We've got a rental firm that equips warehouses for a season at a time. They want a low driverless vehicle that follows QR codes on the floor, drives under a loaded rack, lifts it and carries it off. Call it 150 a year. Hirers bump these things into everything, and each one then comes back in a van, so keep it under 220 kg for the tail lift. One technician with hand tools must be able to swap the battery on site.

It carries 500 kg, with the load's centre up to 80 mm off the rack's middle. The racks already exist: about 1 m square, four corner legs with 850 mm clear between them both ways, and a flat underside 330 mm above the floor with a code in the middle. The feet must come up at least 20 mm, and the rack has to keep its heading while the vehicle turns beneath it. We need 0.7 m/s loaded and a stop within 10 mm of a floor code. Floors are dry, dusty concrete with 3 degree ramps, 10 mm dips and 5 mm door sills. People walk in the same aisles, so ISO 3691-4 applies. It runs on 48 V and charges itself at the firm's docks: two sprung pins 64 mm apart, 118 mm above the floor, reaching out 40 mm, 20 A. Three hours of normal work between charges, please.

It's a mid-priced machine. Cost matters, but a unit that comes back broken costs the firm more. We're a sheet-metal and machining shop with two fitters for this job, and there's no money for big moulds or press tools.

**Design reasoning**

I start with the rack, because it fixes the envelope. Its underside is at 330 mm, so everything must stay below that when lowered. Its corner legs stand 425 × √2 = 601 mm from the middle, and the vehicle must turn inside them. I settle on a body 960 × 666 mm with round corners. Over the rubber safety edges it is 993 × 700 mm and sweeps a radius of 546 mm.

Laden, the vehicle weighs 196 + 500 = 696 kg, or 6.83 kN. On a 3 degree ramp it needs 357 N for the slope and, at 2% rolling resistance, 137 N more. I plan to brake at 1.3 m/s², which takes 905 N.

**Keeping two wheels on a bad floor**

Two driven wheels on the middle axis let the vehicle turn on the spot, and four casters steady it. Six wheels on a stiff frame would leave a drive wheel hanging over a 10 mm dip. Springs over the drive wheels are the usual cure. But braking at 905 N with a friction of 0.4 needs 2.26 kN on those wheels, and the empty vehicle weighs only 1.92 kN. The springs would lift it off its casters.

So each drive wheel shares a rocker with a rear caster, and a cross arm carries the front casters. The frame then rests on three pins. The rocker's pin is 155 mm behind the wheel and 211 mm ahead of the caster's swivel, which puts 40% of a centred weight on the drive wheels. That is 2.73 kN when laden, and braking then needs a friction of 0.33, with rolling resistance left out. A load 80 mm forward and centred 0.6 m above the table needs about 0.5. That stays open: unless grip tests show it, the braking must be gentler. At the foot of a 3 degree ramp the frame tilts by 18.3/505, or 2.1 degrees. A 10 mm dip takes up to 2.3 degrees. The rockers swing free for 3.5 degrees. With the wheel down, a rubber buffer then catches them ahead of the steel stop.

Each wheel has a 400 W servo of 1.27 N m and a 30:1 right-angle reducer: 1.27 × 30 × 0.9 = 34 N m. The ramp asks for 494 N × 0.1 m / 2 = 25 N m. At 0.8 m/s the 200 mm wheel turns at 76 rpm, and the motor could give 100.

**A lift with a hole through it**

One camera must read the floor and another the rack, both best placed on the turning axis. A solid central screw would be cheap, but it pushes the cameras aside. At 300 mm off centre, a heading error of 1 degree reads as 5 mm, half of the allowance. Four small screws would leave the middle free, but they bring four nuts and a belt that must stay in step through years of hire.

I use one hollow screw of 170 mm with a bore of 132 mm, and both cameras stand inside it. The screw turns on a crossed-roller bearing and a bronze nut climbs it. The load with table and carriage, about 42 kg, comes to 5.3 kN. The lift servo works through 40:1 and 100/36 gearing on a 16 mm lead. With an efficiency of 0.855 in the gearing and 0.22 in the thread, that gives 10.4 kN at 7 mm/s. The lead angle is 16/(π × 166.5), under 2 degrees, so greased bronze holds the load without the brake.

Four 25 mm posts stop the lift plate from turning and take the tilt. A load 80 mm off centre makes 392 N m, or 98 N m a post if the nut helps with none of it. The turning drive at its limit adds 590 N sideways on each. Together that makes at most 125 N/mm² where the post steps down to 25 mm. In braking, a load centred 0.6 m above the raised table pushes with 650 N, 0.82 m above that step. This adds 533 N m, or some 87 N/mm² in each post. The total of 212 is under the 305 at which normalised C45 yields, but leaves out the notch at the step's 0.5 mm fillet. Fatigue there and the M6 screws at each foot have to be worked out before release, and the fillet enlarged if need be.

The table rides on a second crossed-roller bearing. Its servo drives a 117-tooth ring through 40:1 and a 19-tooth pinion, giving 260 N m and 73 degrees a second. An evenly loaded rack has about 83 kg m² and needs roughly 50 N m to follow an 18 degree a second turn within half a second. No cable enters the table, so it turns without end.

**What the shop makes, and how**

At 150 a year, laser-cut plate carries most of the design. The frame is S235: an 8 mm base plate with 6 mm spines and a bulkhead, welded, then reamed and milled so that the pivots and the lift's seat are true. The shell is 5052 aluminium for weight. Its 2 mm wall is one rolled strip. Its 3 mm rim is a flat laser-cut plate on eight sloping strips, two straight and six rolled, all welded and ground. Pressed in one piece, it would need a form block as long as the vehicle. A 2 mm gap behind the skirt closes under a knock, and the blow goes into the frame's ribs. Screw, gears, posts and sleeves are turned. The corner lamp lenses, 600 a year, are the only mouldings, and their mould is small.

Motors, reducers, wheels, bearings, battery, drivers and safety parts are bought. All four servos are the same, so the firm stocks one spare.

A scanner watches ahead. None looks back, so reverse is held to 0.07 m/s. Even on a ramp, where the vehicle brakes at only 0.5 m/s², the rubber edge then stops it in 0.07 × 0.03 s + 0.07²/(2 × 0.5) = 7 mm, within its 10 mm of overtravel. At 0.1 m/s that would be 13 mm. With a rack up, which reaches 3.5 mm past that edge, the relay bars reverse except by key, to free someone trapped; the vehicle otherwise turns beneath the rack and drives forwards. The relay knows the table is down when both limit switches see the lift's flag. With the table fully up, neither does. Two stop buttons and the edges feed a two-channel relay with a speed monitor of its own. It cuts the drivers' torque and the two contactors that feed them.

Cables run in two ducts under the deck, with free loops to the rockers and the lift plate. The shell's leads pass through a 58 mm gap in the deck frame to a single plug, so shell and loom lift off together.

The fitters build the rockers on the bench, and the lift's base with its posts, screw and reducer. This unit goes down onto two dowels and is held by eight M8 screws. Nut, sleeves, lift plate and turning drive are added in the frame. Electronics, deck frame, shell and table follow, then battery and cover. To swap the battery, ten cover screws and two strap screws come out, two plugs come off, and 14.5 kg lifts straight up with the table in place.

**Against the brief**

- 500 kg, 80 mm off centre: the lift drive meets it with nearly twice the force. The frame is to be tested. The base plate is weakest beside the drive wheels' notches. Taken alone, I estimate that it yields at 1.2 times the payload; with the welded frame round it, I expect about 90 N/mm² at 500 kg. Before release the welded frame and its fatigue have to be worked out with the load off centre, and the notches reinforced if they fall short; an overload test at 1.5 times must then confirm it.
- Rack fit: met, 305 mm high under 330, and 546 mm swept inside 601.
- Feet up 20 mm: met with the table level, 25 mm. A tilt of 0.4 degrees takes the spare 5 mm at a foot's outer corner, so the tilt under an off-centre load has to be worked out.
- Flat undersides: met. The table's four plugs are headless and sunk 0.5 mm, so the disc carries a flat rack out to its rim, 264 mm from the axis. Braking moves the pressure of a load centred 0.6 m up by 0.6 × 1.3/9.81 = 80 mm, so one that sits 80 mm forward bears 160 mm out. On plugs with heads the rack would stand on a square only 93 mm from axis to side, and rock.
- Heading kept: met by the drive, 260 N m against 50. In braking the rack also needs a friction of 1.3/9.81 = 0.13 on the blackened steel disc; if tests don't show it, the disc needs a facing.
- 0.7 m/s: met, 0.8.
- Within 10 mm of a code: to be tested.
- Ramps and dips: the wheels keep contact and have the torque, as above. Braking down a ramp at 1.3 m/s² would take 905 + 357 - 137 = 1,125 N, a friction of 0.41 even with the load centred. On ramps, which the floor map marks, the vehicle therefore brakes at 0.5 m/s²: 348 + 357 - 137 = 568 N, a friction of 0.21, or about 0.3 with the load 80 mm forward and 0.6 m up. Grip on dusty concrete is to be tested. From 0.8 m/s the stop takes 0.64 m and 0.09 m of reaction, so the scanner's field reaches 1 m ahead on every floor, and the relay waits up to 1.8 s before it cuts the torque. The vehicle makes no turns on the spot on a ramp, since they would take 15 mm against the rubber edge's 10.
- 5 mm sills: to be tested. A 100 mm caster needs 0.48 of its load as push. With the load centred that takes a friction of 0.37, but with it 80 mm forward 0.61, which dusty concrete may not give. The vehicle therefore takes each sill, which the floor map marks, forwards and at a run: at 0.3 m/s it brings 31 J, and the front casters need 2.87 kN × 5 mm = 14 J. A 10 mm sill needs 0.58 even when centred. Larger casters would climb better, but in these places they would swing into the shell's wall.
- ISO 3691-4: to be assessed and tested.
- Docks: met. The contacts match the pins and lie 22.5 mm inside the rear edge's face, within the pins' 40. Leads of 6 mm² and a 25 A fuse cover the 20 A.
- Three hours: to be tested. The battery holds 1,440 Wh. Level driving takes about 110 W at the wheels, say 160 W from the battery, and the electronics up to 150 W, which suggests over four hours.
- Battery swap: met, twelve screws.
- Under 220 kg: met, at an estimated 196.
- No big tools: met. The lens mould is small, and the welded rim needs no form block, though it costs more grinding. Neither mould nor grinding is costed.
- Price: not costed.
- Knocks: not shown. Laden, 0.8 m/s brings 223 J, for which skirt, beams and ribs have to be worked out, then tested.
- Dust: to be tested on thread, guides and cameras.
- 150 a year with two fitters: not shown; the hours have to be added up.

design.py (build123d, millimetres) builds the pieces and their assembly, and ends with product, the parts list, where each made piece names the folder of its shop programs. Its other words: bodies: what moves as one, the first standing still; joins: how the copies of a body hold; joints: a tree, each at 0 in the pose drawn; stops: copies that meet at the end of a range; couples: gears, screws, belts and cables; rolls: how it runs on the floor; cables: drawn only; order: each copy with the way it comes from, and how far; show: about six seconds of the product at work; along: threaded on before the wire is fixed; bends: pressed aside as the other moves; carries: the load of its use; yearly: how many are made in a year; spec: the ratings, loads, sizes and flows of such a product; turn: leaves its place by turning; drives: what moves each axis; tools: tool points with their payload. Part 1 of 4:

FILE: design.py
"""QR-guided jacking AGV for 500 kg: two driven wheels, a hollow-screw lift and a turntable."""

import math
from functools import cache

from build123d import *


# Shell. x points forward, y to the left; heights are from the floor.
DECK, SKIRT = 305, 47
HALF_L, HALF_W = 480, 333
CORNER_R, BOW_R, CHAMFER = 115, 2000, 17
WALL_T, DECK_T = 2, 3
EDGE_BREAK, WALL_BREAK = 0.3, 0.2  # on cut edges that a hand meets: of plates, and of the thin wall
WALL_TOP, DECK_UNDER = DECK - CHAMFER, DECK - DECK_T
CORNER_Y = HALF_W - CORNER_R
BOW_ANGLE = math.asin(CORNER_Y / (BOW_R - CORNER_R))
CORNER_X = HALF_L - BOW_R + (BOW_R - CORNER_R) * math.cos(BOW_ANGLE)
SEAM_Y, SEAM_GAP = -205, 0.1  # the wall's butt weld on the front face, ground flush
COVER_L, COVER_W, COVER_R, COVER_GAP = 770, 582, 8, 0.8
COVER_SCREWS = [(x, y) for x in (-372, -130, 130, 372) for y in (-277, 277)] + [(-372, 0), (372, 0)]
RIM_SCREWS = [(x, y) for x in (-360, -130, 130, 360) for y in (-299, 299)]
WELL_D, WELL_OUTER = 498, 540
WELL_LIP, WELL_KERB, WELL_EAR, WELL_DROP, CLINCH_HOLE = 6, 13, 24, 8, 7.1  # the ledge is a gutter that hangs under the deck frame
WELL_SCREWS, DRAIN_AT = [(x, y) for x in (-105, 105) for y in (-282, 282)], [(-200, -168)]  # it drains where nothing lies below
LENS_Z, LENS_H, LENS_X, LENS_Y = 236, 44, 350, 232
LENS_SEAT = WALL_T + 0.16  # the flange behind the wall and its glue line
LAMP_L, LAMP_W, LAMP_PITCH, LAMP_R, BOARD_T, BOARD_R = 100, 30, 84, 94, 1.6, 3  # LED board behind each lens
SLOT_Z, SLOT_H, SLOT_X = 151, 32, 416
LIDAR_X, LIDAR_Z, LIDAR_NOTCH, LIDAR_PITCH = 431, 96, 60, 40
PANEL_X, PANEL_Z, PANEL_L, PANEL_H = 456, 235, 380, 66
STOP_Y, START_Y, MAIN_Y, RESET_Y, KEY_Y, PORT_Y, PORT_PITCH = -142, -90, -40, 10, 54, 86, 34
PORT_SCREWS = [(PORT_Y, s * PORT_PITCH / 2) for s in (-1, 1)]
JOG_BUTTONS = [(y, z) for y in (115, 152) for z in (-17.5, 17.5)]
WINDOW_Z, WINDOW_W, WINDOW_H, WINDOW_T = 123, 47, 24, 2
SONAR_X, SONAR_Z = 219, 249
CUP_X, CUP_Y, CUP_L, REAR_SONAR_Z = 450, 142, 96, 167  # two recesses in the rear wall, for a stop button and the aerial, with a sonar under each
BUMPER_X, BUMPER_Z, BUMPER_H, BUMPER_D, EDGE_CAP = 258, 56, 20, 17, 12
EDGE_LEAD_X, EDGE_POCKET_D, EDGE_POCKET = 280, 7.5, 4  # where the safety edge's lead leaves its back
GROMMET_HOLE = {4: 6, 5: 8, 7: 10}  # by the cable's diameter

# Table
DISC_D, DISC_T, DISC_BORE, DISC_GAP = 530, 10, 180, 2
DISC_PCD, BOLT_PCD, TABLE_ANGLE = 222, 264, 29
DISC_SINK, DISC_SEAT = 6.5, 2.5  # depths of the screw seats and of the pilot seat
CAP_D, BORE_D = 177, 132
WIPER_Z, WIPER_T, WIPER_D, WIPER_BITE = 11.5, 2, 167, 0.2  # felt in a groove of the cap keeps dirt off the thread
CAP_WAIST = 173  # under the felt, where the raised lift plate passes
STROKE = 50
OVERRUN = 1.5  # from each switched end of the stroke to its hard stop

# Welded frame
BASE_Z, BASE_T, BASE_END, BASE_SIDE = 25, 8, 472, 304
BASE_TOP = BASE_Z + BASE_T
SPINE_Y, SPINE_TOP, RIB_T = 132, 110, 6
BULKHEAD_X, BULKHEAD_TOP = -220, 125
LUG_T, WELD_PLAY = 10, 0.2
SKIRT_GAP, SKIRT_RIB_X, BEAM_X, BEAM_Y = 2, 110, 459, 170  # a knock on the skirt closes the gap and goes into the frame
BEAM_Z = BUMPER_Z - RIB_T / 2
POST_X, POST_Y, POST_PITCH, POST_THREAD, FRAME_T = 30, 20, 16, 16, 8
FRAME_Z = DECK_UNDER - FRAME_T
FRAME_X, FRAME_L, FRAME_W, OPENING_L, OPENING_W, LOOM_GAP = -4, COVER_L + 28, COVER_W + 38, COVER_L - 46, COVER_W - 50, 58
POST_L, WELL_Z = FRAME_Z - BASE_TOP, FRAME_Z - WELL_DROP
POSTS = [(x, y) for y in (292, -292) for x in (252, -252)]
DUCT_Z, DUCT_W, DUCT_H, DUCT_T, DUCT_SCREW_Z = 218, 56, 34, 2.5, 241

# Running gear
WHEEL_D, WHEEL_Y, WHEEL_PCD, WHEEL_RATIO = 200, 280, 50, 30
AXLE_Z = WHEEL_D / 2
ARM_Y, ARM_T, ARM_HEAD_R, ARM_FOOT_Z, ARM_BELLY_Z, ARM_REST_Z = 250, 12, 66, 40, 64, 59
TOE_X, TOE_Z, DROOP_X, DROOP_Y = 62, 50, 46, 232  # the arm's head and its lowest flange screw sink into the base plate until its toe lands
ARM_MID = ARM_Y + ARM_T / 2
WHEEL_PILOT, WHEEL_FLANGE_PCD, WHEEL_FLANGE_D, WHEEL_FLANGE_T, WHEEL_ELBOW = 90, 109, 118, 10, 76  # size 90 flange reducer
PIVOT_X, PIVOT_Z, CROSS_Z, PIN_D, PIN_L, PIN_HEAD, PIN_PLAY = -155, 72, 90, 20, 98, 9, 0.04  # the drive wheels carry 40% of the weight
BOSS_D, BOSS_L, BOSS_TURNED, BUSH_D, BUSH_FLANGE, END_PLAY = 40, 60, 24, 25, 2.5, 0.3
LUG_IN = BOSS_L / 2 + BUSH_FLANGE + END_PLAY
LUG_OUT = LUG_IN + LUG_T
KEEPER_T, KEEPER_PITCH, KEEPER_DROP, KEEPER_BITE, KEEPER_PLAY = 4, 28, 19, 3, 0.2
CASTER_X, REAR_CASTER_X, CASTER_Y, CASTER_H, CASTER_D, TRAIL, CASTER_SWEEP, PAD_T = 350, -366, 235, 128, 100, 35, 89, 10
PAD_L, PAD_W, PAD_TOP = 84, 104, CASTER_H + PAD_T
CROSS_T, CROSS_REST_Z, CROSS_TOP = 15, SPINE_TOP + 5, 165
CASTER_HOLES = [(x, y) for x in (-30, 30) for y in (-40, 40)]
CASTERS = [(x, y) for x in (REAR_CASTER_X, CASTER_X) for y in (CASTER_Y, -CASTER_Y)]
BUFFER_X, BUFFER_D, BUFFER_H, BUFFER_GAP, BUFFER_PAD, BUFFER_PAD_T = 86, 40, 25, 16, 36, 6  # rubber catches a rocker before its steel stop
BUFFERS, BUFFER_PAD_Z = [(BUFFER_X, s * (ARM_Y + ARM_T - BUFFER_PAD / 2)) for s in (1, -1)], BASE_TOP + BUFFER_H + BUFFER_GAP

# Servos and right-angle reducers
SERVO, SERVO_L, SERVO_PILOT, SERVO_PCD, SERVO_SHAFT, SERVO_FLANGE = 60, 130, 50, 70, 14, 8
SERVO_TORQUE, SERVO_PEAK, SERVO_RPM = 1.27, 3.8, 3000
ADAPTER, ELBOW, REDUCER_RATIO, SERVO_SWING = 50, 94, 40, 6  # lift and turn servo are swung clear of the guides
REDUCER_D, REDUCER_PILOT, REDUCER_PCD, SHAFT_D, SHAFT_SEAT, SHAFT_END, SHAFT_THREAD = 90, 68, 80, 22, 10, 46, 19  # size 90 shaft reducer
KEY, KEY_L, KEY_DEPTH, KEY_RISE = 6, 32, 3.5, 2.8  # DIN 6885 key and keyways
MOTOR_PLATE_L, MOTOR_PLATE_W, MOTOR_PLATE_T, MOTOR_PLATE_HOLE = 82, 136, 8, 7
MOTOR_PLATE_HOLES = [(x, y) for x in (-26, 26) for y in (-60, 60)]

# Lift and turn unit
MODULE, BACKLASH = 2.5, 0.1
FOOT_TEETH, LIFT_TEETH, RING_TEETH, TURN_TEETH = 100, 36, 117, 19
LIFT_DRIVE_X = -MODULE * (FOOT_TEETH + LIFT_TEETH) / 2
TURN_DRIVE_X = MODULE * (RING_TEETH + TURN_TEETH) / 2
PINION_L, PINION_HUB, WASHER_D, WASHER_T = 36.5, 6.5, 32, 5
SLEW_H, SLEW_SEAT, RELIEF = 25.4, 18.4, 1  # each seat is relieved where the bearing's other ring passes
MAIN_BORE, MAIN_RACE, MAIN_D, MAIN_INNER_PCD, MAIN_OUTER_PCD, MAIN_HOLES = 130, 168, 205, 145, 190, 12  # XSU 080168
TURN_BORE, TURN_RACE, TURN_D, TURN_INNER_PCD, TURN_OUTER_PCD, TURN_HOLES = 180, 218, 255, 195, 240, 20  # XSU 080218
LIFT_BASE_T, RECESS, GUIDE_PAD, PEDESTAL_D, PEDESTAL_H, PEDESTAL_BORE, CABLE_WINDOW = 12, 1, 50, 164, 15, 120, (24, 12)
LIFT_BASE_Z = BASE_TOP - RECESS  # on a seat that is milled after welding
LIFT_BASE_TOP = LIFT_BASE_Z + LIFT_BASE_T
LIFT_BASE_SCREWS = [(x, y) for x in (-120, 120) for y in (-74, 74)] + [(x, y) for x in (-94, 94) for y in (-112, 112)]
LIFT_BASE_DOWELS = [(0, -110), (0, 110)]
PEDESTAL_Z = GUIDE_Z = LIFT_BASE_TOP - RECESS
MAIN_Z = PEDESTAL_Z + PEDESTAL_H
FOOT_Z, FOOT_FACE, FOOT_WEB, SPIGOT_H = MAIN_Z + SLEW_H, 20, 14, 2
SCREW_Z, SCREW_PCD, FOOT_SINK, FOOT_THREAD = FOOT_Z + FOOT_WEB - SPIGOT_H, 151, 7, 14
THREAD_D, LEAD, THREAD_DEPTH, THREAD_ANGLE, THREAD_PLAY, CREST_GAP = 170, 16, 3.8, 30, 0.3, 0.3  # stub trapezoidal thread
PITCH_R = (THREAD_D - THREAD_DEPTH + CREST_GAP) / 2
THREAD_FROM, NECK_D, CAP_H, CAP_LIP = 82, 150, 15, 5
CAP_GAP = 0.3  # under the cap's skirt, so that only its lip bears on the screw
THREAD_TO, SCREW_L = DECK - CAP_H - CAP_GAP - SCREW_Z, DECK - CAP_LIP - SCREW_Z
RING_WEB, RING_SKIRT, RING_SPIGOT, RING_SINK, ZERO_R, ZERO_ANGLE = 22, 12, 200, 9, 135, -25
RING_Z = DECK - DISC_T - RING_WEB
TURN_Z = RING_Z - SLEW_H
ZERO_THREAD, ZERO_FACE_Z = 12, RING_Z - RING_SKIRT - 6  # 1 mm under the head of the zero screw
PLATE_T, PLATE_END, PLATE_HALF, PLATE_NOSE, REDUCER_SEAT, GUARD_T, GUARD_GAP = 15, 162, 152, TURN_DRIVE_X + 54, 6, 1.5, 3
PLATE_BORE, PILOT_PLAY = CAP_WAIST + 2, 0.1
PLATE_TOP = TURN_Z + SPIGOT_H
PLATE_Z = PLATE_TOP - PLATE_T
PLATE_CLAMPS = [(x, y) for x in (-60, 60) for y in (-136, 136)]  # they hold it on the mill
TURN_FACE_Z = PLATE_Z + REDUCER_SEAT
NUT_D, NUT_SKIRT_D, NUT_H, NUT_FLANGE, NUT_SPIGOT = 212, 186, 50, 16, 3
NUT_Z = PLATE_Z - NUT_H
GUIDES = [(x, y) for x in (-128, 128) for y in (-106, 106)]
GUIDE_D, GUIDE_PLAY, GUIDE_WAIST, GUIDE_FOOT, GUIDE_FOOT_H, GUIDE_PCD, GUIDE_SPIGOT, GUIDE_SEAT = 25, 0.02, 32, 40, 25, 28, 12, 3
SLIDER_D, SLIDER_L, SLIDER_FLANGE, SLIDER_FLANGE_T, SLIDER_PCD, SLIDER_PILOT, SLIDER_PILOT_H, SLIDER_PLAY = 36, 100, 64, 10, 52, 40, 4, 0.1
LINER_D, LINER_L, LINER_SET = 28, 20, 1  # ISO 3547 bushes, set back from the faces that meet the stops
GUIDE_SHOULDER, GUIDE_L = PLATE_Z - OVERRUN - SLIDER_L - GUIDE_Z, PLATE_Z + STROKE + OVERRUN - GUIDE_Z
CHEEK_L, CHEEK_T, CHEEK_H, CHEEK_GREASE_Z = 78, 16, 45, 27
LIFT_FACE_Z = LIFT_BASE_TOP + CHEEK_H + MOTOR_PLATE_T
CAMERA, CAMERA_H, CAMERA_PITCH, CAMERA_DOWN_Z, CAMERA_UP_Z = 60, 42, 28, 129, 177
CAMERA_FOOT, CAMERA_LEAD_Y, CAMERA_LEAD_Z = [(-46, -12), (-46, 12)], 7, PEDESTAL_Z + 6
HOOD_T, HOOD_X, HOOD_RISE = 2, 155, 65
HOOD_Z = LIFT_BASE_TOP + HOOD_RISE
HOOD_STANDOFFS = [(x, s * y) for x, y in ((133, 50), (-136, 77)) for s in (-1, 1)]
SWITCH_X, SWITCH_Y, FLAG_Y, FLAG_Z, SWITCH_SET = 180, -100, -74, 160, 3
SWITCH_Z = (FLAG_Z, FLAG_Z + STROKE)  # the flag's lower edge passes them at the ends of the stroke
SWITCH_FOOT = [(SWITCH_X + x, -80) for x in (-10, 10)]
FLAG_SCREWS = [(SWITCH_X + x, -59) for x in (-8, 8)]

# Electrics. Each unit: x, y, length over its ears, width, height.
BATTERY, BATTERY_PLAY, BATTERY_GAP = (108, 262, 261), 2, 4
BATTERY_X = -WELL_OUTER / 2 - BATTERY_GAP - BATTERY[0] / 2  # it lifts straight out between the well and the shell's rim
BATTERY_PLUG_X, BATTERY_PLUG_Z, BATTERY_PLUG = BATTERY_X + 8, 265, (50, 18, 30)  # one on each side: the load's on the right, the charger's on the left
STRAP_X, STRAP_L, STRAP_W, STRAP_T, STRAP_R, STRAP_PLAY, STRAP_SCREW_X, STRAP_SCREW_Y = -368, 330, 32, 5, 5, 1, -374, 152
STRAP_Z, STRAP_NUT_HOLE = DECK_UNDER - STRAP_T, 6.4
CUSHION_Y, CUSHION_T = 105, 4  # foam, squeezed by a quarter
EAR_T, EAR_IN = 3, 5
DRIVER_X, DRIVER_YS, DRIVER = 172, (260, 182, -182, -260), (124, 70, 32)
CONTACTOR, PRECHARGE, DIODES, FUSE_HOLDER, STUD_X, STUD_D, STUD_H = (66, 42, 56), (66, 30, 16), (66, 30, 22), (66, 26, 22), 14, 8, 10
STUD_FUSE_REACH, STUD_FUSE_DROP, STUD_FUSE_TAB = 40, 12, 1.5
POWER_PLACES = [(-368, 175), (-300, 175), (-368, 215)]  # on the left power tray; the right one is turned over
POWER_STANDOFFS = [(-250, 158), (-250, 230), (-402, 116)]
TRAY_X, TRAY_L, TRAY_W, TRAY_T, STANDOFF_H = 318, 164, 550, 5, 140
TRAY_Z = BASE_TOP + STANDOFF_H
TRAY_TOP = TRAY_Z + TRAY_T
TRAY_STANDOFFS = [(254, -240), (254, 240), (372, -78), (372, 78)]
PROP_AT, PROP_H, PROP_STUD = TRAY_STANDOFFS[3:], FRAME_Z - TRAY_TOP, 12  # it carries the deck frame beside the loom's gap
LOOP_Y, LOOP_X = -212, {7: 224, 5: 208}  # where the tray grips the turn servo's cables, by their diameters
UNIT_X, DROP_X = 325, 248  # at DROP_X the safety relay's leads go down through the tray
BLOCK_Y, BLOCK = -251, (116, 40, 30)
FEED_FUSE, FEED_FUSE_XS, FEED_FUSE_SEAT, FEED_FUSE_GRIP = (9, 29, 22), (22, 34), 6, 0.06
CONVERTER_Y, CONVERTER = -191, (116, 74, 32)
RELAY_Y, RELAY = -118, (116, 68, 50)
RADIO_Y, RADIO = 121, (116, 70, 26)
SOCKET_X, SOCKET_Y, SOCKET, PLUG, PLUG_PITCH = 305, 179, (130, 44, 30), (110, 44, 48), 102  # the shell's one plug
SPEAKER_Y, SPEAKER_PITCH, SPEAKER_HOLE = 237, 56, 56
CONTROL_L, CONTROL_W, CONTROL_RISE = 116, 136, 10
CONTROL_Z = TRAY_TOP + CONTROL_RISE
CONTROL_HOLES = [(x, y) for x in (-53, 53) for y in (-63, 63)]
SOCKETS = {  # the control board's plugs, by their places on it; none lies under the deck frame
    **{name: (-51, y) for name, y in {"zero": -51, "right bus": -35, "high": -19, "low": -7, "floor camera": 7, "rack camera": 22, "left bus": 39}.items()},
    **{name: (x, 60) for name, x in {"battery": -37, "radio": -8, "speaker": 7, "shell": 26}.items()},
    "charge": (-6, 49),
    **{name: (x, -60) for name, x in {"range": -40, "lidar": -24, "relay": 0, "supply": 30}.items()},
}
LIDAR_FOOT = [(LIDAR_X, -51), (LIDAR_X, 51)]
RANGE_X, RANGE_PITCH, RANGE_SEAT = 465, 46, 5
CHARGE_X, CHARGE_Z, CHARGE_BLOCK, CONTACT, CONTACT_Y, CHARGE_PITCH = -452, 118, (120, 56, 20), (42, 40, 4), 32, 32
CHARGE_R, CONTACT_R, CONTACT_SEAT, SLEEVE_D, LUG_RISE = 4, 5, 2, 8, 9
CHARGE_FOOT = [(-436, -48), (-436, 48)]
REAR_Z, REAR_W, REAR_H = 190, 140, 56  # the rear panel, above the charge contacts
BREAKER_Y, FUSE_Y, INLET_Y, RELEASE_Y, BREAKER, BREAKER_PITCH, REAR_DEPTH = -50, -17, 17, 51, (26, 60, 42), 42, 38

PITCH = {3: 0.5, 4: 0.7, 5: 0.8, 6: 1, 8: 1.25, 16: 2}
CORE = {3: 2.5, 4: 3.3, 5: 4.2, 6: 5, 8: 6.8, 16: 14}
CLEAR = {3: 3.4, 4: 4.5, 5: 5.5, 6: 6.6, 8: 9}
SUNK_CLEAR = {4: 4.8, 5: 5.8, 6: 6.9, 8: 9.3}
SUNK_HEAD = {4: 8.96, 5: 11.2, 6: 13.44, 8: 17.92}  # ISO 10642
X, Y, Z = Vector(1, 0, 0), Vector(0, 1, 0), Vector(0, 0, 1)
CUT, COMMON = Mode.SUBTRACT, Mode.INTERSECT


# Sketches and features that many pieces share

def polar(r, angle):
    return r * math.cos(math.radians(angle)), r * math.sin(math.radians(angle))


def circle_of(pcd, count, start=0):
    return [polar(pcd / 2, start + k * 360 / count) for k in range(count)]


def shifted(points, dx, dy=0):
    return [(x + dx, y + dy) for x, y in points]


def round_each(centres, points):
    return [p for x, y in centres for p in shifted(points, x, y)]


def both_sides(points):
    return [(x, s * y) for s in (1, -1) for x, y in points]


def ears(x, y, unit):
    """The two fixing holes of an electrical unit."""
    return [(x + side * (unit[0] / 2 - EAR_IN), y) for side in (-1, 1)]


def at(x, y, z, axis=Z, across=None):
    """A place whose own z points along axis."""
    return Plane((x, y, z), across or (Y if abs(axis.X) > 0.9 else X), axis).location


def bow_x(y, inset=0):
    """x of the bowed front wall."""
    return HALF_L - BOW_R + math.sqrt((BOW_R - inset) ** 2 - y ** 2)


def outline(*points, radius=0, plane=Plane.XY):
    with BuildSketch(plane) as sketch:
        with BuildLine():
            FilletPolyline(*points, radius=radius, close=True) if radius else Polyline(*points, close=True)
        make_face()
    return sketch.sketch


def symmetric(*half):
    """The points of one half, followed by their mirror image across the sketch's y axis."""
    return [*half, *((-x, y) for x, y in reversed(half))]


def turned(*points):
    """A half section (radius, z), to revolve about z."""
    return outline(*points, plane=Plane.XZ)


def folded(t, *points, plane=Plane.XZ):
    """The section of a bent strip along its middle line; the inside radius is one thickness."""
    with BuildSketch(plane) as sketch:
        with BuildLine():
            FilletPolyline(*points, radius=1.5 * t)
        trace(line_width=t)
    return sketch.sketch


def pane(width, height, radius, plane):
    with BuildSketch(plane) as sketch:
        RectangleRounded(width, height, radius) if 2 * radius < height else SlotOverall(width, height)
    return sketch.sketch


def keyhole(cable_d, place):
    """Cuts a grommet's hole with a slit along the place's x, through which the cable is laid in."""
    with Locations(place):
        Cylinder(GROMMET_HOLE[cable_d] / 2, 12, mode=CUT)
        Box(16, cable_d, 12, align=(Align.MIN, Align.CENTER, Align.CENTER), mode=CUT)


def rod(d, z0, z1, points=((0, 0),), mode=Mode.ADD):
    with Locations(*[(x, y, (z0 + z1) / 2) for x, y in points]):
        Cylinder(d / 2, abs(z1 - z0), mode=mode)


def holes(d, points=((0, 0),), z0=-400, z1=400):
    rod(d, z0, z1, points, CUT)


def cross_holes(d, depth, *places):
    """Holes into the face at each place."""
    with Locations(*places):
        Hole(d / 2, depth)


def sunk_holes(d, points, z, axis=Z):
    with Locations(*[at(x, y, z, axis) for x, y in points]):
        CounterSinkHole(SUNK_CLEAR[d] / 2, SUNK_HEAD[d] / 2, 20, 90)


def lead_in(d, z, points=((0, 0),), axis=Z):
    """A chamfer of 0.5 at the mouth of each bore."""
    with Locations(*[at(x, y, z, -axis) for x, y in points]):
        Cone(d / 2 + 0.5, d / 2, 0.5, align=(Align.CENTER, Align.CENTER, Align.MIN), mode=CUT)


def tapped(d, depth, *places):
    """Blind threads, drilled two and a half pitches deeper."""
    cross_holes(d, depth, *places)
    cross_holes(CORE[d], depth + 2.5 * PITCH[d], *places)


def block(x0, x1, y0, y1, z0, z1, mode=Mode.ADD):
    with Locations(((x0 + x1) / 2, (y0 + y1) / 2, (z0 + z1) / 2)):
        Box(abs(x1 - x0), abs(y1 - y0), abs(z1 - z0), mode=mode)


def window(x0, x1, y0, y1, radius):
    """A cut-out through a plate."""
    extrude(pane(abs(x1 - x0), abs(y1 - y0), radius, Plane.XY.shift_origin(((x0 + x1) / 2, (y0 + y1) / 2, 0))), DECK, both=True, mode=CUT)


def hexagon(flats, z):
    with BuildSketch(Plane.XY.offset(z)) as sketch:
        RegularPolygon(flats / 2, 6, major_radius=False)
    return sketch.sketch


def plan(inset, z):
    """The shell's outline: straight sides, round corners and bowed ends."""
    r, bow = CORNER_R - inset, math.degrees(BOW_ANGLE)
    with BuildSketch(Plane.XY.offset(z)) as sketch:
        with BuildLine():
            x, y = polar(BOW_R - inset, bow)
            ThreePointArc((HALF_L - BOW_R + x, -y), (HALF_L - inset, 0), (HALF_L - BOW_R + x, y))
            CenterArc((CORNER_X, CORNER_Y), r, bow, 90 - bow)
            CenterArc((CORNER_X, -CORNER_Y), r, -90, 90 - bow)
            mirror(about=Plane.YZ)
            for y in (-CORNER_Y - r, CORNER_Y + r):
                Line((-CORNER_X, y), (CORNER_X, y))
        make_face()
    return sketch.sketch


def band(outer, inner, z0, z1, mode=Mode.ADD):
    """A wall between two insets of the shell's outline."""
    with BuildPart() as wall:
        extrude(plan(outer, z0), z1 - z0, Z)
        extrude(plan(inner, z0), z1 - z0, Z, mode=CUT)
    add(wall.part, mode=mode)


def teeth(count, z):
    """Involute spur teeth of 20 degrees, the first on +x."""
    pitch, angle = MODULE * count / 2, math.radians(20)
    base, root, tip = pitch * math.cos(angle), pitch - 1.25 * MODULE, pitch + MODULE

    def half(r):
        roll = math.acos(min(base / r, 1))
        return math.degrees((math.pi * MODULE - 2 * BACKLASH) / (4 * pitch) + math.tan(angle) - angle - math.tan(roll) + roll)

    low = max(base, root)
    radii = [low + (tip - low) * f for f in ((0, 0.5, 1) if count > 60 else (0, 0.1, 0.3, 0.65, 1))]
    edges = []
    for k in range(count):
        middle = k * 360 / count
        for side in (-1, 1):
            flank = [polar(r, middle + side * half(r)) for r in radii]
            edges += [Edge.make_three_point_arc(*flank[i:i + 3]) for i in range(0, len(flank) - 1, 2)]
            if root < low:
                edges.append(Edge.make_line(polar(root, middle + side * half(low)), flank[0]))
        edges.append(Edge.make_three_point_arc(*(polar(tip, middle + side * half(tip)) for side in (-1, 0, 1))))
        edges.append(Edge.make_three_point_arc(*(polar(root, middle + a) for a in (half(low), 180 / count, 360 / count - half(low)))))
    return Pos(0, 0, z) * Face(Wire(edges))


def groove_width(r, way):
    """The lift thread's groove at this radius; way is 1 on the screw and -1 in the nut."""
    return (LEAD + THREAD_PLAY) / 2 + 2 * way * (r - PITCH_R) * math.tan(math.radians(THREAD_ANGLE / 2))


def thread_groove(mouth_r, floor_r, z0, z1):
    """Cuts the right-handed lift thread between z0 and z1; the groove's middle passes +x at z0."""
    way = math.copysign(1, mouth_r - floor_r)
    wide, narrow = groove_width(mouth_r + way, way) / 2, groove_width(floor_r, way) / 2
    with BuildPart() as turn:
        with BuildLine() as path:
            Helix(LEAD, LEAD, PITCH_R)
        sweep(turned((mouth_r + way, -wide), (floor_r, -narrow), (floor_r, narrow), (mouth_r + way, wide)), path.line, is_frenet=True)
    for k in range(math.ceil((z1 - z0) / LEAD)):
        add(Pos(0, 0, z0 + k * LEAD) * turn.part, mode=CUT)


# Shell, welded from aluminium sheet, filled and coated

SLOT_END = math.degrees(math.acos((SLOT_X - CORNER_X) / (CORNER_R - WALL_T)))
SLOT_BACK_W = CORNER_Y + (CORNER_R - WALL_T) * math.sin(math.radians(SLOT_END)) - LIDAR_NOTCH / 2


def on_bow(y, z, inset=0):
    """A place on the front wall, facing out."""
    out = Vector(bow_x(y) - HALF_L + BOW_R, y, 0).normalized()
    return Plane(Vector(bow_x(y), y, z) - out * inset, Z.cross(out), out).location


def both_ends(places):
    return [Rot(0, 0, turn) * place for turn in (0, 180) for place in places]


CUPS = [at(-CUP_X, s * CUP_Y, PANEL_Z, -X, Y * s) for s in (1, -1)]
SONARS = [at(SONAR_X, s * HALF_W, SONAR_Z, Y * s) for s in (1, -1)] + [Rot(0, 0, 180) * on_bow(-s * CUP_Y, REAR_SONAR_Z) for s in (1, -1)]
LAMPS = [Pos(CORNER_X, CORNER_Y, LENS_Z), Pos(CORNER_X, -CORNER_Y, LENS_Z) * Rot(180, 0, 0)]
LAMP_HOLES = [(s * LAMP_PITCH / 2, 0) for s in (-1, 1)]
LAMP_BOARD = Rot(0, 0, 45) * at(LAMP_R - BOARD_T, 0, 0, X)


@cache
def shell_strip():
    """The shell's wall with its edges as cut."""
    with BuildPart() as lenses:
        extrude(pane(200, LENS_H, 5, Plane.XZ.shift_origin((LENS_X + 100, 0, LENS_Z))), HALF_L, Y)
        extrude(pane(200, LENS_H, 5, Plane.YZ.shift_origin((0, LENS_Y + 100, LENS_Z))), HALF_L, X, mode=COMMON)
        mirror(about=Plane.XZ)
        mirror(about=Plane.YZ)
    slot_x, slot_y = polar(2 * CORNER_R, SLOT_END)
    with BuildPart() as wall:
        band(0, WALL_T, SKIRT, WALL_TOP)
        add(lenses.part, mode=CUT)
        slot = [(CORNER_X, CORNER_Y), (CORNER_X + slot_x, CORNER_Y + slot_y), (2 * HALF_L, CORNER_Y)]
        extrude(outline(*slot, *((x, -y) for x, y in reversed(slot)), plane=Plane.XY.offset(SLOT_Z)), SLOT_H, Z, mode=CUT)
        extrude(pane(PANEL_L, PANEL_H, PANEL_H, Plane(at(HALF_L, 0, PANEL_Z, X))), 20, -X, mode=CUT)
        extrude(pane(WINDOW_W, WINDOW_H, 2, Plane(at(HALF_L, 0, WINDOW_Z, X))), 20, -X, mode=CUT)
        cross_holes(22.3, 5, *SONARS)
        # windows for the charger, the rear panel and the rear recesses, holes for the bumpers' leads, and seam
        extrude(pane(CHARGE_BLOCK[0] + 10, CHARGE_BLOCK[1] + 8, 6, Plane(at(-HALF_L, 0, CHARGE_Z, -X))), 20, X, mode=CUT)
        extrude(pane(REAR_W, REAR_H, 6, Plane(at(-HALF_L, 0, REAR_Z, -X))), 20, X, mode=CUT)
        for place in CUPS:
            extrude(pane(CUP_L, PANEL_H, PANEL_H, Plane(place)), HALF_L - CUP_X, -X, mode=CUT)
        cross_holes(GROMMET_HOLE[4], 5, *[at(s * EDGE_LEAD_X, -HALF_W, BUMPER_Z, -Y) for s in (-1, 1)])
        with Locations(on_bow(SEAM_Y, 0)):
            Box(SEAM_GAP, 2 * DECK, 10, mode=CUT)
    return wall.part


@cache
def make_shell_wall():
    """Its cut edges are broken on both faces."""
    with BuildPart() as wall:
        add(shell_strip())
        skins, cuts = (faces.edges() for faces in wall.faces().group_by(lambda face: face.area < WALL_T * face.outer_wire().length))
        chamfer([edge for edge in skins if edge in cuts], WALL_BREAK)
    return wall.part


def rim_section(r):
    """A sloping strip between wall and rim; its foot reaches out to this radius."""
    rise, t = CHAMFER - DECK_T, DECK_T * math.sqrt(2)
    return turned((r - t, 0), (r, 0), (r - rise, rise), (r - rise - t, rise))


def rolled_strip(r, angle):
    """A sloping strip bent round z, with its middle on +x."""
    with BuildPart() as strip:
        revolve(Rot(0, 0, -angle / 2) * rim_section(r), Axis.Z, angle)
    return strip.part


@cache
def make_rim_side():
    with BuildPart() as strip:
        extrude(rim_section(0), CORNER_X, both=True)
    return strip.part


@cache
def make_rim_end():
    return rolled_strip(BOW_R, 2 * math.degrees(BOW_ANGLE))


@cache
def make_rim_corner():
    return rolled_strip(CORNER_R, 90 - math.degrees(BOW_ANGLE))


@cache
def make_shell_rim():
    """A flat plate on the sloping strips. Its outer edge is ground to their slope and rounded after welding."""
    with BuildPart() as rim:
        extrude(plan(0, WALL_TOP - 5), CHAMFER + 5, Z)
        chamfer(rim.edges().group_by(Axis.Z)[-1], CHAMFER)
        fillet(rim.edges().group_by(Axis.Z)[-1], 2 * DECK_T)
        split(bisect_by=Plane.XY.offset(DECK_UNDER))
        extrude(pane(COVER_L + 2 * COVER_GAP, COVER_W + 2 * COVER_GAP, COVER_R + COVER_GAP, Plane.XY), DECK, mode=CUT)
        sunk_holes(4, RIM_SCREWS, DECK)
    return rim.part


@cache
def make_slot_shelf():
    with BuildPart() as shelf:
        extrude(plan(WALL_T, 0), WALL_T, Z)
        split(bisect_by=Plane.YZ.offset(SLOT_X - WALL_T))
        extrude(pane(2 * LIDAR_NOTCH, LIDAR_NOTCH, LIDAR_NOTCH, Plane.XY.shift_origin((LIDAR_X + 3 - LIDAR_NOTCH / 2, 0, 0))), WALL_T, mode=CUT)
    return shelf.part


@cache
def make_slot_back():
    with BuildPart() as back:
        block(-SLOT_BACK_W / 2, SLOT_BACK_W / 2, 0, SLOT_H, 0, WALL_T)
    return back.part


def collar(length, back_x, y):
    """The side of a recess, from its back plate to the bowed wall; its middle lies y beside the bow's."""
    with BuildPart() as strip:
        extrude(pane(length + 2 * WALL_T, PANEL_H + 2 * WALL_T, PANEL_H, Plane.XY), HALF_L - back_x)
        extrude(pane(length, PANEL_H, PANEL_H, Plane.XY), HALF_L - back_x, mode=CUT)
        with Locations(at(-y, 0, HALF_L - BOW_R - back_x, Y)):
            Cylinder(BOW_R - WALL_T, 2 * PANEL_H, mode=COMMON)
        block(-SEAM_GAP / 2, SEAM_GAP / 2, 0, PANEL_H, 0, HALF_L, CUT)  # butt weld
    return strip.part


@cache
def make_panel_collar():
    return collar(PANEL_L, PANEL_X, 0)


@cache
def make_rear_collar():
    return collar(CUP_L, CUP_X, CUP_Y)


@cache
def make_rear_plate():
    with BuildPart() as plate:
        extrude(pane(CUP_L + 14, PANEL_H + 14, PANEL_H, Plane.XY), WALL_T)
        holes(22.3)
    return plate.part


@cache
def make_control_panel():
    with BuildPart() as panel:
        extrude(pane(PANEL_L + 14, PANEL_H + 14, PANEL_H, Plane.XY), WALL_T)
        holes(22.3, [(y, 0) for y in (STOP_Y, START_Y, MAIN_Y, RESET_Y, KEY_Y)])
        holes(19.3, JOG_BUTTONS)
        window(PORT_Y - 8, PORT_Y + 8, -12, 6, 1)
        holes(CLEAR[3], PORT_SCREWS)
    return panel.part


@cache
def make_deck_cover():
    with BuildPart() as cover:
        extrude(pane(COVER_L, COVER_W, COVER_R, Plane.XY), DECK_T)
        holes(DISC_D + 2 * DISC_GAP)
        sunk_holes(4, COVER_SCREWS, DECK_T)
    return cover.part


@cache
def make_well_ring():
    """The ledge under the table. Without its four screws it turns free of the deck frame and lifts out."""
    with BuildPart() as ring:
        rod(WELL_OUTER, 0, WALL_T)
        for x, y in WELL_SCREWS:  # ears
            extrude(pane(3 * WELL_EAR, WELL_EAR, WELL_EAR, Plane(at(x, y - math.copysign(WELL_EAR, y), 0, Z, Y))), WALL_T)
        holes(WELL_D + 2 * WALL_T)
        holes(CLINCH_HOLE, WELL_SCREWS)
        holes(10, DRAIN_AT)
    return ring.part


def hoop(bore, height):
    """A rolled strip with its butt weld on +x."""
    with BuildPart() as strip:
        rod(bore + 2 * WALL_T, 0, height)
        holes(bore)
        block(0, bore, -SEAM_GAP / 2, SEAM_GAP / 2, 0, height, CUT)
    return strip.part


@cache
def make_well_lip():
    return hoop(WELL_D, WELL_LIP)


@cache
def make_well_kerb():
    return hoop(WELL_OUTER - 2 * WALL_T, WELL_KERB)


@cache
def make_lamp_lens():
    """Goes into its window from inside, along the corner's diagonal."""
    across = lambda x, y: (y - CORNER_Y - x + CORNER_X) / math.sqrt(2)
    left, right = across(LENS_X + WALL_T, HALF_W) - 0.4, across(bow_x(LENS_Y + WALL_T), LENS_Y + WALL_T) + 0.4
    diagonal = Plane(Rot(0, 0, 45) * at(0, (left + right) / 2, 0, X))
    with BuildPart() as face:
        with Locations((-CORNER_X, -CORNER_Y, 0)):
            band(0, WALL_T + 1, -LENS_H, LENS_H)
        extrude(pane(left - right, LENS_H - 0.8, 6, diagonal), 2 * CORNER_R, mode=COMMON)
    with BuildPart() as lens:
        with Locations((-CORNER_X, -CORNER_Y, 0)):  # flange and posts
            band(LENS_SEAT, LENS_SEAT + 1.2, -LENS_H, LENS_H)
        extrude(pane(left - right + 8, LENS_H + 10, 6, diagonal), 2 * CORNER_R, mode=COMMON)
        add(face.part)
        posts = [LAMP_BOARD * at(x, y, BOARD_T, -Z) for x, y in LAMP_HOLES]
        with Locations(*posts):
            Cone(3.1, 2.95, 11.2, align=(Align.CENTER, Align.CENTER, Align.MAX))
            Cone(1.1, 1.2, 9, align=(Align.CENTER, Align.CENTER, Align.MAX), mode=CUT)
    return lens.part


@cache
def make_lamp_board():
    with BuildPart() as board:
        extrude(pane(LAMP_L, LAMP_W, BOARD_R, Plane.XY), BOARD_T)
        holes(3.2, LAMP_HOLES)
    return board.part


@cache
def make_sensor_window():
    with BuildPart() as glass:
        extrude(pane(WINDOW_W + 9, WINDOW_H + 12, 3, Plane.XY), WINDOW_T)
    return glass.part


# Frame, MIG welded from laser-cut plate

STRAP_SCREWS, STRAP_THREAD = both_sides([(STRAP_SCREW_X, STRAP_SCREW_Y)]), COVER_SCREWS[-2:-1]  # the cover's rear screw goes into the battery strap
FRAME_THREADS = [p for p in COVER_SCREWS + RIM_SCREWS if p not in STRAP_THREAD]
DRIVER_SCREWS = [p for y in DRIVER_YS for p in ears(DRIVER_X, y, DRIVER)]
POWER_SCREWS = [p for x, y in POWER_PLACES for p in ears(x, y, CONTACTOR)]
STANDOFFS = TRAY_STANDOFFS + both_sides(POWER_STANDOFFS)
BRACKET_SCREWS = LIDAR_FOOT + CHARGE_FOOT + SWITCH_FOOT
KEEPER_HOLES = [(s * KEEPER_PITCH / 2, -KEEPER_DROP) for s in (-1, 1)]
SPINE_MID, LAP_Z = (BASE_TOP + SPINE_TOP) / 2, 58  # the lap lies low: the bulkhead bends most there, the spines least
POST_FOOT = [(s * POST_PITCH / 2, 0) for s in (-1, 1)]
POST_SCREWS, POST_CROSS_HOLE = round_each(POSTS, POST_FOOT), at(0, POST_Y / 2, DUCT_SCREW_Z - BASE_TOP, Y)
DUCT_HOLES = [at(s * POSTS[0][0], 0, DUCT_SCREW_Z - DUCT_Z, Y) for s in (-1, 1)]


def lift_base_outline(grow=0, z=0):
    side = [(152 + grow, 126 + grow), (-152 - grow, 126 + grow), (-152 - grow, 74 + grow), (LIFT_DRIVE_X - 42 - grow, 74 + grow)]
    return outline(*side, *((x, -y) for x, y in reversed(side)), radius=20 + grow, plane=Plane.XY.offset(z))


@cache
def make_base_plate():
    tongue, waist, notch, wing = CASTER_Y - CASTER_SWEEP - 2, ARM_Y + ARM_T + 3, 104, POSTS[0][0] + 22
    side = [(BASE_END, BEAM_Y), (BASE_END - 10, CASTER_Y), (CASTER_X + 92, 280), (CASTER_X + 50, 280), (CASTER_X + 50, CASTER_Y), (wing, CASTER_Y), (wing, BASE_SIDE),
            (-wing, BASE_SIDE), (-wing, tongue), (-BASE_END, tongue)]
    with BuildPart() as base:
        extrude(outline(*side, *((x, -y) for x, y in reversed(side)), radius=6), BASE_T, Z)
        holes(2 * CASTER_SWEEP, CASTERS[2:])
        for s in (-1, 1):  # the drive wheels' notches are well rounded: the plate bends most at their corners
            window(-notch, notch, s * waist, s * 2 * BASE_SIDE, 30)
            window(-DROOP_X, DROOP_X, s * DROOP_Y, s * BASE_SIDE, 16)
        extrude(lift_base_outline(1, BASE_T - RECESS), RECESS, Z, mode=CUT)
        holes(MAIN_INNER_PCD + 9)  # the floor camera looks through here
        window(BATTERY_X - 40, BATTERY_X + 40, -110, 110, 20)
        window(236, 292, -108, 108, 20)
        holes(GUIDE_FOOT + 2, GUIDES)  # a key reaches the screws of the guide posts
        holes(30, DRAIN_AT)
        holes(8, LIFT_BASE_SCREWS + LIFT_BASE_DOWELS)
        holes(5, STANDOFFS + BRACKET_SCREWS)
        holes(4, DRIVER_SCREWS)
        sunk_holes(6, POST_SCREWS, 0, -Z)
        sunk_holes(8, BUFFERS, 0, -Z)
    return base.part


@cache
def make_spine():
    with BuildPart() as spine:
        extrude(outline(*symmetric((BASE_END - 2, BASE_TOP), (BASE_END - 2, BEAM_Z), (BEAM_X, BEAM_Z), (BEAM_X, 76), (CASTER_X + 55, SPINE_TOP))), RIB_T, Z)
        block(BULKHEAD_X - RIB_T - WELD_PLAY, BULKHEAD_X + WELD_PLAY, LAP_Z, SPINE_TOP, 0, RIB_T, CUT)
        holes(36, [(x, SPINE_MID) for x in (-354, -302, 215, 265)])
    return spine.part


@cache
def make_bulkhead():
    with BuildPart() as bulkhead:
        extrude(outline(*symmetric((BASE_SIDE, BASE_TOP), (BASE_SIDE, BULKHEAD_TOP))), RIB_T, Z)
        for s in (-1, 1):
            block(s * (SPINE_Y - WELD_PLAY), s * (SPINE_Y + RIB_T + WELD_PLAY), BASE_TOP, LAP_Z, 0, RIB_T, CUT)
            block(s * (ARM_Y - 4), s * (ARM_Y + ARM_T + 4), ARM_REST_Z, BULKHEAD_TOP, 0, RIB_T, CUT)
        holes(44, [(s * 70, 80) for s in (-1, 1)])
    return bulkhead.part


@cache
def make_battery_rib():
    with BuildPart() as rib:
        extrude(outline(*symmetric((SPINE_Y, BASE_TOP), (SPINE_Y, SPINE_TOP - 10), (SPINE_Y - 14, SPINE_TOP - 10), (SPINE_Y - 34, BASE_TOP + 14))), RIB_T, Z)
    return rib.part


@cache
def make_bumper_beam():
    with BuildPart() as beam:
        extrude(plan(WALL_T + SKIRT_GAP, 0), RIB_T, Z)
        block(BEAM_X, HALF_L, -BEAM_Y, BEAM_Y, 0, RIB_T, COMMON)
    return beam.part


@cache
def make_skirt_rib():
    """Its slope guides the shell as that is lowered."""
    y = HALF_W - WALL_T - SKIRT_GAP
    with BuildPart() as rib:
        extrude(outline((BASE_SIDE - 26, BASE_TOP), (BASE_SIDE - 2, BASE_TOP), (y, SKIRT + 3), (y, 68), (y - 10, 84), (BASE_SIDE - 4, 84)), RIB_T, Z)
    return rib.part


@cache
def make_pivot_lug():
    back, foot = BULKHEAD_X - PIVOT_X, BASE_TOP - PIVOT_Z
    with BuildPart() as lug:
        extrude(outline((back, foot), (38, foot), (26, 14), (12, 28), (back, BULKHEAD_TOP - PIVOT_Z - 7)), LUG_T, Z)
        holes(PIN_D)
        holes(6, KEEPER_HOLES)
    return lug.part


@cache
def make_cross_member():
    foot = BASE_TOP - CROSS_Z
    with BuildPart() as member:
        extrude(outline(*symmetric((SPINE_Y, foot), (SPINE_Y, 5), (60, 5), (20, 28))), LUG_T, Z)
        holes(PIN_D)
        holes(6, KEEPER_HOLES)
    return member.part


@cache
def make_deck_post():
    with BuildPart() as post:
        block(-POST_X / 2, POST_X / 2, -POST_Y / 2, POST_Y / 2, 0, POST_L)
        tapped(6, POST_THREAD, *[at(x, y, 0, -Z) for x, y in POST_FOOT], at(0, 0, POST_L))
        cross_holes(CLEAR[5], POST_Y, POST_CROSS_HOLE)
    return post.part


@cache
def make_deck_frame():
    """The battery passes through the notch in its rear bar. Its front bar is parted, so that the shell's loom goes down and up with the shell."""
    with BuildPart() as frame:
        extrude(pane(FRAME_L, FRAME_W, 56, Plane(at(FRAME_X, 0, 0))), FRAME_T)
        extrude(pane(OPENING_L, OPENING_W, 30, Plane.XY), FRAME_T, mode=CUT)
        holes(WELL_OUTER + 6)
        window(-COVER_L / 2, 0, -BATTERY[1] / 2 - 6, BATTERY[1] / 2 + 6, 6)
        block(0, FRAME_L, SOCKET_Y - LOOM_GAP / 2, SOCKET_Y + LOOM_GAP / 2, 0, FRAME_T, CUT)
        extrude(pane(STRAP_W + 2 * STRAP_PLAY, STRAP_L + 2 * STRAP_PLAY, STRAP_R + STRAP_PLAY, Plane(at(STRAP_X, 0, FRAME_T))), -STRAP_T, mode=CUT)
        holes(STRAP_NUT_HOLE, STRAP_SCREWS)
        holes(4, FRAME_THREADS)
        sunk_holes(4, WELL_SCREWS, FRAME_T)
        sunk_holes(5, PROP_AT, FRAME_T)
        sunk_holes(6, POSTS, FRAME_T)
    return frame.part


@cache
def make_cable_duct():
    x, t = POSTS[0][0], DUCT_T
    with BuildPart() as duct:
        extrude(folded(t, (-t / 2, DUCT_H), (-t / 2, t / 2), (t / 2 - DUCT_W, t / 2), (t / 2 - DUCT_W, 20), plane=Plane.YZ), x + POST_X / 2, both=True)
        cross_holes(CLEAR[5], t, *DUCT_HOLES)
    return duct.part


# Suspension

@cache
def make_rocker_arm():
    """Its origin is the wheel's axis."""
    pad, belly, chin, nose, tail = PAD_TOP - AXLE_Z, ARM_BELLY_Z - AXLE_Z, BUFFER_PAD_Z + BUFFER_PAD_T - AXLE_Z, BUFFER_X + BUFFER_PAD / 2, REAR_CASTER_X
    with BuildPart() as arm:
        extrude(outline((0, belly), (0, TOE_Z - AXLE_Z), (TOE_X, TOE_Z - AXLE_Z), (TOE_X, chin), (nose, chin), (nose, chin + 16), (0, 58),
                        (tail + 76, pad + 36), (tail - 28, pad + 18), (tail - 28, pad), (tail + 55, pad), (tail + 95, belly)), ARM_T, Z)
        rod(2 * ARM_HEAD_R, 0, ARM_T)
        rod(BOSS_D + 26, 0, ARM_T, [(PIVOT_X, PIVOT_Z - AXLE_Z)])
        block(-ARM_HEAD_R, ARM_HEAD_R, -ARM_HEAD_R, ARM_FOOT_Z - AXLE_Z, 0, ARM_T, CUT)
        holes(WHEEL_PILOT)
        holes(5, circle_of(WHEEL_FLANGE_PCD, 8))
        holes(BOSS_D + 2 * WELD_PLAY, [(PIVOT_X, PIVOT_Z - AXLE_Z)])
        holes(56, [(-102, 16), (-230, 20)])
    return arm.part


@cache
def make_buffer_pad():
    with BuildPart() as pad:
        extrude(pane(BUFFER_PAD, BUFFER_PAD, 3, Plane.XY), BUFFER_PAD_T)
    return pad.part

@cache
def make_cross_arm():
    """It keeps its depth up to the caster pads and is welded round their inner edges: the casters' trail twists it there."""
    pad, rest, top, knee, end, bend = PAD_TOP - CROSS_Z, CROSS_REST_Z - CROSS_Z, CROSS_TOP - CROSS_Z, CASTER_Y - PAD_W / 2 - WELD_PLAY, CASTER_Y + 42, 100
    with BuildPart() as arm:
        extrude(outline(*symmetric((24, -36), (bend, rest), (knee, rest), (knee, pad), (end, pad), (end, pad + 10), (knee + 12, top))), CROSS_T, Z)
        fillet(arm.edges().filter_by(Axis.Z).filter_by_position(Axis.X, -bend - 1, bend + 1), 30)
        holes(BOSS_D + 2 * WELD_PLAY)
        holes(24, [(0, 48)])
    return arm.part


@cache
def make_caster_pad():
    with BuildPart() as pad:
        extrude(pane(PAD_L, PAD_W, 8, Plane.XY), PAD_T)
        holes(8, CASTER_HOLES)
    return pad.part


@cache
def make_pivot_boss():
    r, bore, end = BOSS_D / 2, BUSH_D / 2, BOSS_L / 2
    with BuildPart() as boss:
        revolve(turned((bore, -end), (r, -end), (r, end), (bore, end)), Axis.Z)
        chamfer(boss.edges().filter_by(GeomType.CIRCLE), 0.5)
    return boss.part


@cache
def make_pivot_pin():
    """z = 0 lies in the face of the outer lug; the keeper stands in the slot."""
    with BuildPart() as pin:
        rod(PIN_D - PIN_PLAY, PIN_HEAD - PIN_L, PIN_HEAD)
        chamfer(pin.edges().filter_by(GeomType.CIRCLE), 1)
        block(-PIN_D, PIN_D, -PIN_D, KEEPER_BITE - PIN_D / 2, -KEEPER_PLAY, KEEPER_T + KEEPER_PLAY, CUT)
    return pin.part


@cache
def make_pin_keeper():
    top = KEEPER_BITE - PIN_D / 2 - 0.2
    with BuildPart() as keeper:
        extrude(pane(KEEPER_PITCH + 20, 22, 3, Plane.XY.shift_origin((0, top - 11, 0))), KEEPER_T)
        holes(CLEAR[6], KEEPER_HOLES)
    return keeper.part


# Lift and turn unit

MAIN_INNER, MAIN_OUTER = circle_of(MAIN_INNER_PCD, MAIN_HOLES, 15), circle_of(MAIN_OUTER_PCD, MAIN_HOLES, 15)
TURN_INNER, TURN_OUTER = circle_of(TURN_INNER_PCD, TURN_HOLES, 9), circle_of(TURN_OUTER_PCD, TURN_HOLES, 4.5)
SCREW_FOOT, REDUCER_HOLES = circle_of(SCREW_PCD, 8), circle_of(REDUCER_PCD, 4, 45)
DISC_SCREWS, DISC_BOLTS = circle_of(DISC_PCD, 8), circle_of(BOLT_PCD, 4)
GUIDE_HOLES, SLIDER_HOLES = circle_of(GUIDE_PCD, 4, 45), circle_of(SLIDER_PCD, 4, 45)
GUIDE_SCREWS, SLIDER_SCREWS = round_each(GUIDES, GUIDE_HOLES), round_each(GUIDES, SLIDER_HOLES)
LIFT_MOUNT, LIFT_REDUCER_HOLES = shifted(MOTOR_PLATE_HOLES, LIFT_DRIVE_X), circle_of(REDUCER_PCD, 4, 45 + SERVO_SWING)
TURN_AXIS, TURN_MOUNT = [(TURN_DRIVE_X, 0)], shifted(circle_of(REDUCER_PCD, 4, 45 - SERVO_SWING), TURN_DRIVE_X)
CHEEK_HOLES, CHEEK_GREASE = [(x, 0) for x, y in MOTOR_PLATE_HOLES if y > 0], at(0, -CHEEK_T / 2, CHEEK_GREASE_Z, -Y, Z)
ROOT_R, NUT_BORE_R = THREAD_D / 2 - THREAD_DEPTH, THREAD_D / 2 - THREAD_DEPTH + CREST_GAP
THREAD_START = THREAD_FROM - LEAD
NUT_THREAD_START = (SCREW_Z + THREAD_START + LEAD / 2 - NUT_Z) % LEAD - 2 * LEAD
SCREW_GREASE = at(0, -ROOT_R, THREAD_START + 3.75 * LEAD, -Y, Z)  # in the floor of the groove, inside the lowered nut


@cache
def make_lift_base():
    with BuildPart() as base:
        extrude(lift_base_outline(), LIFT_BASE_T, Z)
        window(-28, 28, -38, 38, 10)
        holes(60, [(LIFT_DRIVE_X, 0)])
        holes(PEDESTAL_D, z0=LIFT_BASE_T - RECESS)
        holes(GUIDE_PAD, GUIDES, LIFT_BASE_T - RECESS)
        holes(GUIDE_SPIGOT, GUIDES, LIFT_BASE_T - RECESS - GUIDE_SEAT)
        lead_in(GUIDE_SPIGOT, LIFT_BASE_T - RECESS, GUIDES)
        holes(CLEAR[6], GUIDE_SCREWS)
        holes(CLEAR[8], LIFT_BASE_SCREWS)
        holes(8, LIFT_BASE_DOWELS)
        holes(6, MAIN_INNER + LIFT_MOUNT)
        holes(5, HOOD_STANDOFFS)
        holes(4, CAMERA_FOOT)
    return base.part


def pedestal_section():
    r, bore, pilot, top = PEDESTAL_D / 2 - 0.04, PEDESTAL_BORE / 2, MAIN_BORE / 2 - 0.02, PEDESTAL_H + SPIGOT_H
    return [(bore, 0), (r - 0.3, 0), (r, 0.3), (r, PEDESTAL_H), (pilot, PEDESTAL_H), (pilot, top - 0.5), (pilot - 0.5, top), (bore, top)]


@cache
def make_pedestal():
    with BuildPart() as pedestal:
        revolve(turned(*pedestal_section()), Axis.Z)
        holes(CLEAR[6], MAIN_INNER)
        block(0, PEDESTAL_D, -CABLE_WINDOW[0] / 2, CABLE_WINDOW[0] / 2, 0, CABLE_WINDOW[1], CUT)
    return pedestal.part


def foot_gear_section():
    tip, seat, pilot, floor = MODULE * (FOOT_TEETH + 2) / 2, MAIN_D / 2 + 0.02, THREAD_D / 2, FOOT_WEB - SPIGOT_H
    race, hub = MAIN_RACE / 2 + 2, seat + 8
    return [(BORE_D / 2, RELIEF), (race, RELIEF), (race, 0), (seat, 0), (seat, -FOOT_FACE + 1), (seat + 1, -FOOT_FACE), (tip, -FOOT_FACE), (tip, 0), (hub, 0), (hub, FOOT_WEB - 1),
            (hub - 1, FOOT_WEB), (pilot + 0.5, FOOT_WEB), (pilot, FOOT_WEB - 0.5), (pilot, floor), (BORE_D / 2, floor)]


@cache
def make_foot_gear():
    with BuildPart() as gear:
        revolve(turned(*foot_gear_section()), Axis.Z)
        extrude(teeth(FOOT_TEETH, -FOOT_FACE - 1), FOOT_FACE + FOOT_WEB + 2, Z, mode=COMMON)
        holes(CLEAR[8], MAIN_OUTER)
        holes(CLEAR[6], SCREW_FOOT)
        holes(11, SCREW_FOOT, 0, FOOT_SINK)
    return gear.part


def lift_screw_section():
    r, neck, bore = THREAD_D / 2, NECK_D / 2 - 0.02, BORE_D / 2
    return [(bore, 0), (r - 0.52, 0), (r - 0.02, 0.5), (r - 0.02, 20), (neck, 40), (neck, THREAD_FROM - 6), (r, THREAD_FROM + 4), (r, THREAD_TO - 5), (r - 5, THREAD_TO),
            (neck, THREAD_TO), (neck, SCREW_L - 0.5), (neck - 0.5, SCREW_L), (bore, SCREW_L)]


@cache
def make_lift_screw():
    with BuildPart() as screw:
        revolve(turned(*lift_screw_section()), Axis.Z)
        thread_groove(THREAD_D / 2, ROOT_R, THREAD_START, THREAD_TO + LEAD / 2)
        tapped(6, FOOT_THREAD, *[at(x, y, 0, -Z) for x, y in SCREW_FOOT])
        cross_holes(6, ROOT_R - BORE_D / 2 + 1, SCREW_GREASE)
    return screw.part


def screw_cap_section():
    r, waist, neck, bore, under, lip = CAP_D / 2, CAP_WAIST / 2, NECK_D / 2, BORE_D / 2, CAP_H - CAP_LIP, WIPER_Z + WIPER_T
    return [(neck + 0.5, 0), (waist - 0.5, 0), (waist, 0.5), (waist, lip), (r, lip), (r, CAP_H - 0.5), (r - 0.5, CAP_H), (bore + 0.5, CAP_H), (bore, CAP_H - 0.5), (bore, under), (neck, under), (neck, 0.5)]


CAP_SCREWS = [Rot(0, 0, a) * at(CAP_WAIST / 2, 0, (CAP_H - CAP_LIP) / 2, X) for a in (60, 180, 300)]


@cache
def make_screw_cap():
    with BuildPart() as cap:
        revolve(turned(*screw_cap_section()), Axis.Z)
        revolve(turned((WIPER_D / 2, WIPER_Z), (CAP_D, WIPER_Z), (CAP_D, WIPER_Z + WIPER_T), (WIPER_D / 2, WIPER_Z + WIPER_T)), Axis.Z, mode=CUT)
        cross_holes(5, (CAP_WAIST - NECK_D) / 2 + 1, *CAP_SCREWS)
    return cap.part


@cache
def make_cap_wiper():
    with BuildPart() as wiper:
        rod(DISC_BORE + 2 * WIPER_BITE, 0, WIPER_T)
        holes(WIPER_D)
    return wiper.part


def lift_nut_section():
    r, skirt, pilot, under, top = NUT_D / 2, NUT_SKIRT_D / 2, TURN_BORE / 2 - 0.1, NUT_H - NUT_FLANGE, NUT_H + NUT_SPIGOT
    return [(NUT_BORE_R + 4.5, 0), (skirt - 1, 0), (skirt, 1), (skirt, under), (r - 1, under), (r, under + 1), (r, NUT_H - 1), (r - 1, NUT_H), (pilot, NUT_H), (pilot, top - 0.5),
            (pilot - 0.5, top), (NUT_BORE_R + 4.5, top), (NUT_BORE_R, top - 2), (NUT_BORE_R, 2)]


@cache
def make_lift_nut():
    with BuildPart() as nut:
        revolve(turned(*lift_nut_section()), Axis.Z)
        thread_groove(NUT_BORE_R, THREAD_D / 2 + CREST_GAP, NUT_THREAD_START, NUT_H + NUT_SPIGOT + LEAD / 2)
        holes(6, TURN_INNER)
    return nut.part


def plate_outline():
    side = [(PLATE_NOSE, 70), (PLATE_END, PLATE_HALF), (-PLATE_END, PLATE_HALF)]
    return outline(*side, *((x, -y) for x, y in reversed(side)), radius=20)


GUARD_THREAD = 9
GUARD_SCREWS = [place for s in (-1, 1) for place in (at(PLATE_NOSE, s * 40, PLATE_T / 2, X), at(0, s * PLATE_HALF, PLATE_T / 2, Y * s), at(-PLATE_END, s * 15, PLATE_T / 2, -X))]
SEAT_D, RELIEF_D, PILOT_D, PILOT_LEAD, NUT_SEAT = TURN_D + 3, TURN_RACE - 4, TURN_BORE - PILOT_PLAY, 0.3, NUT_SPIGOT + 0.5
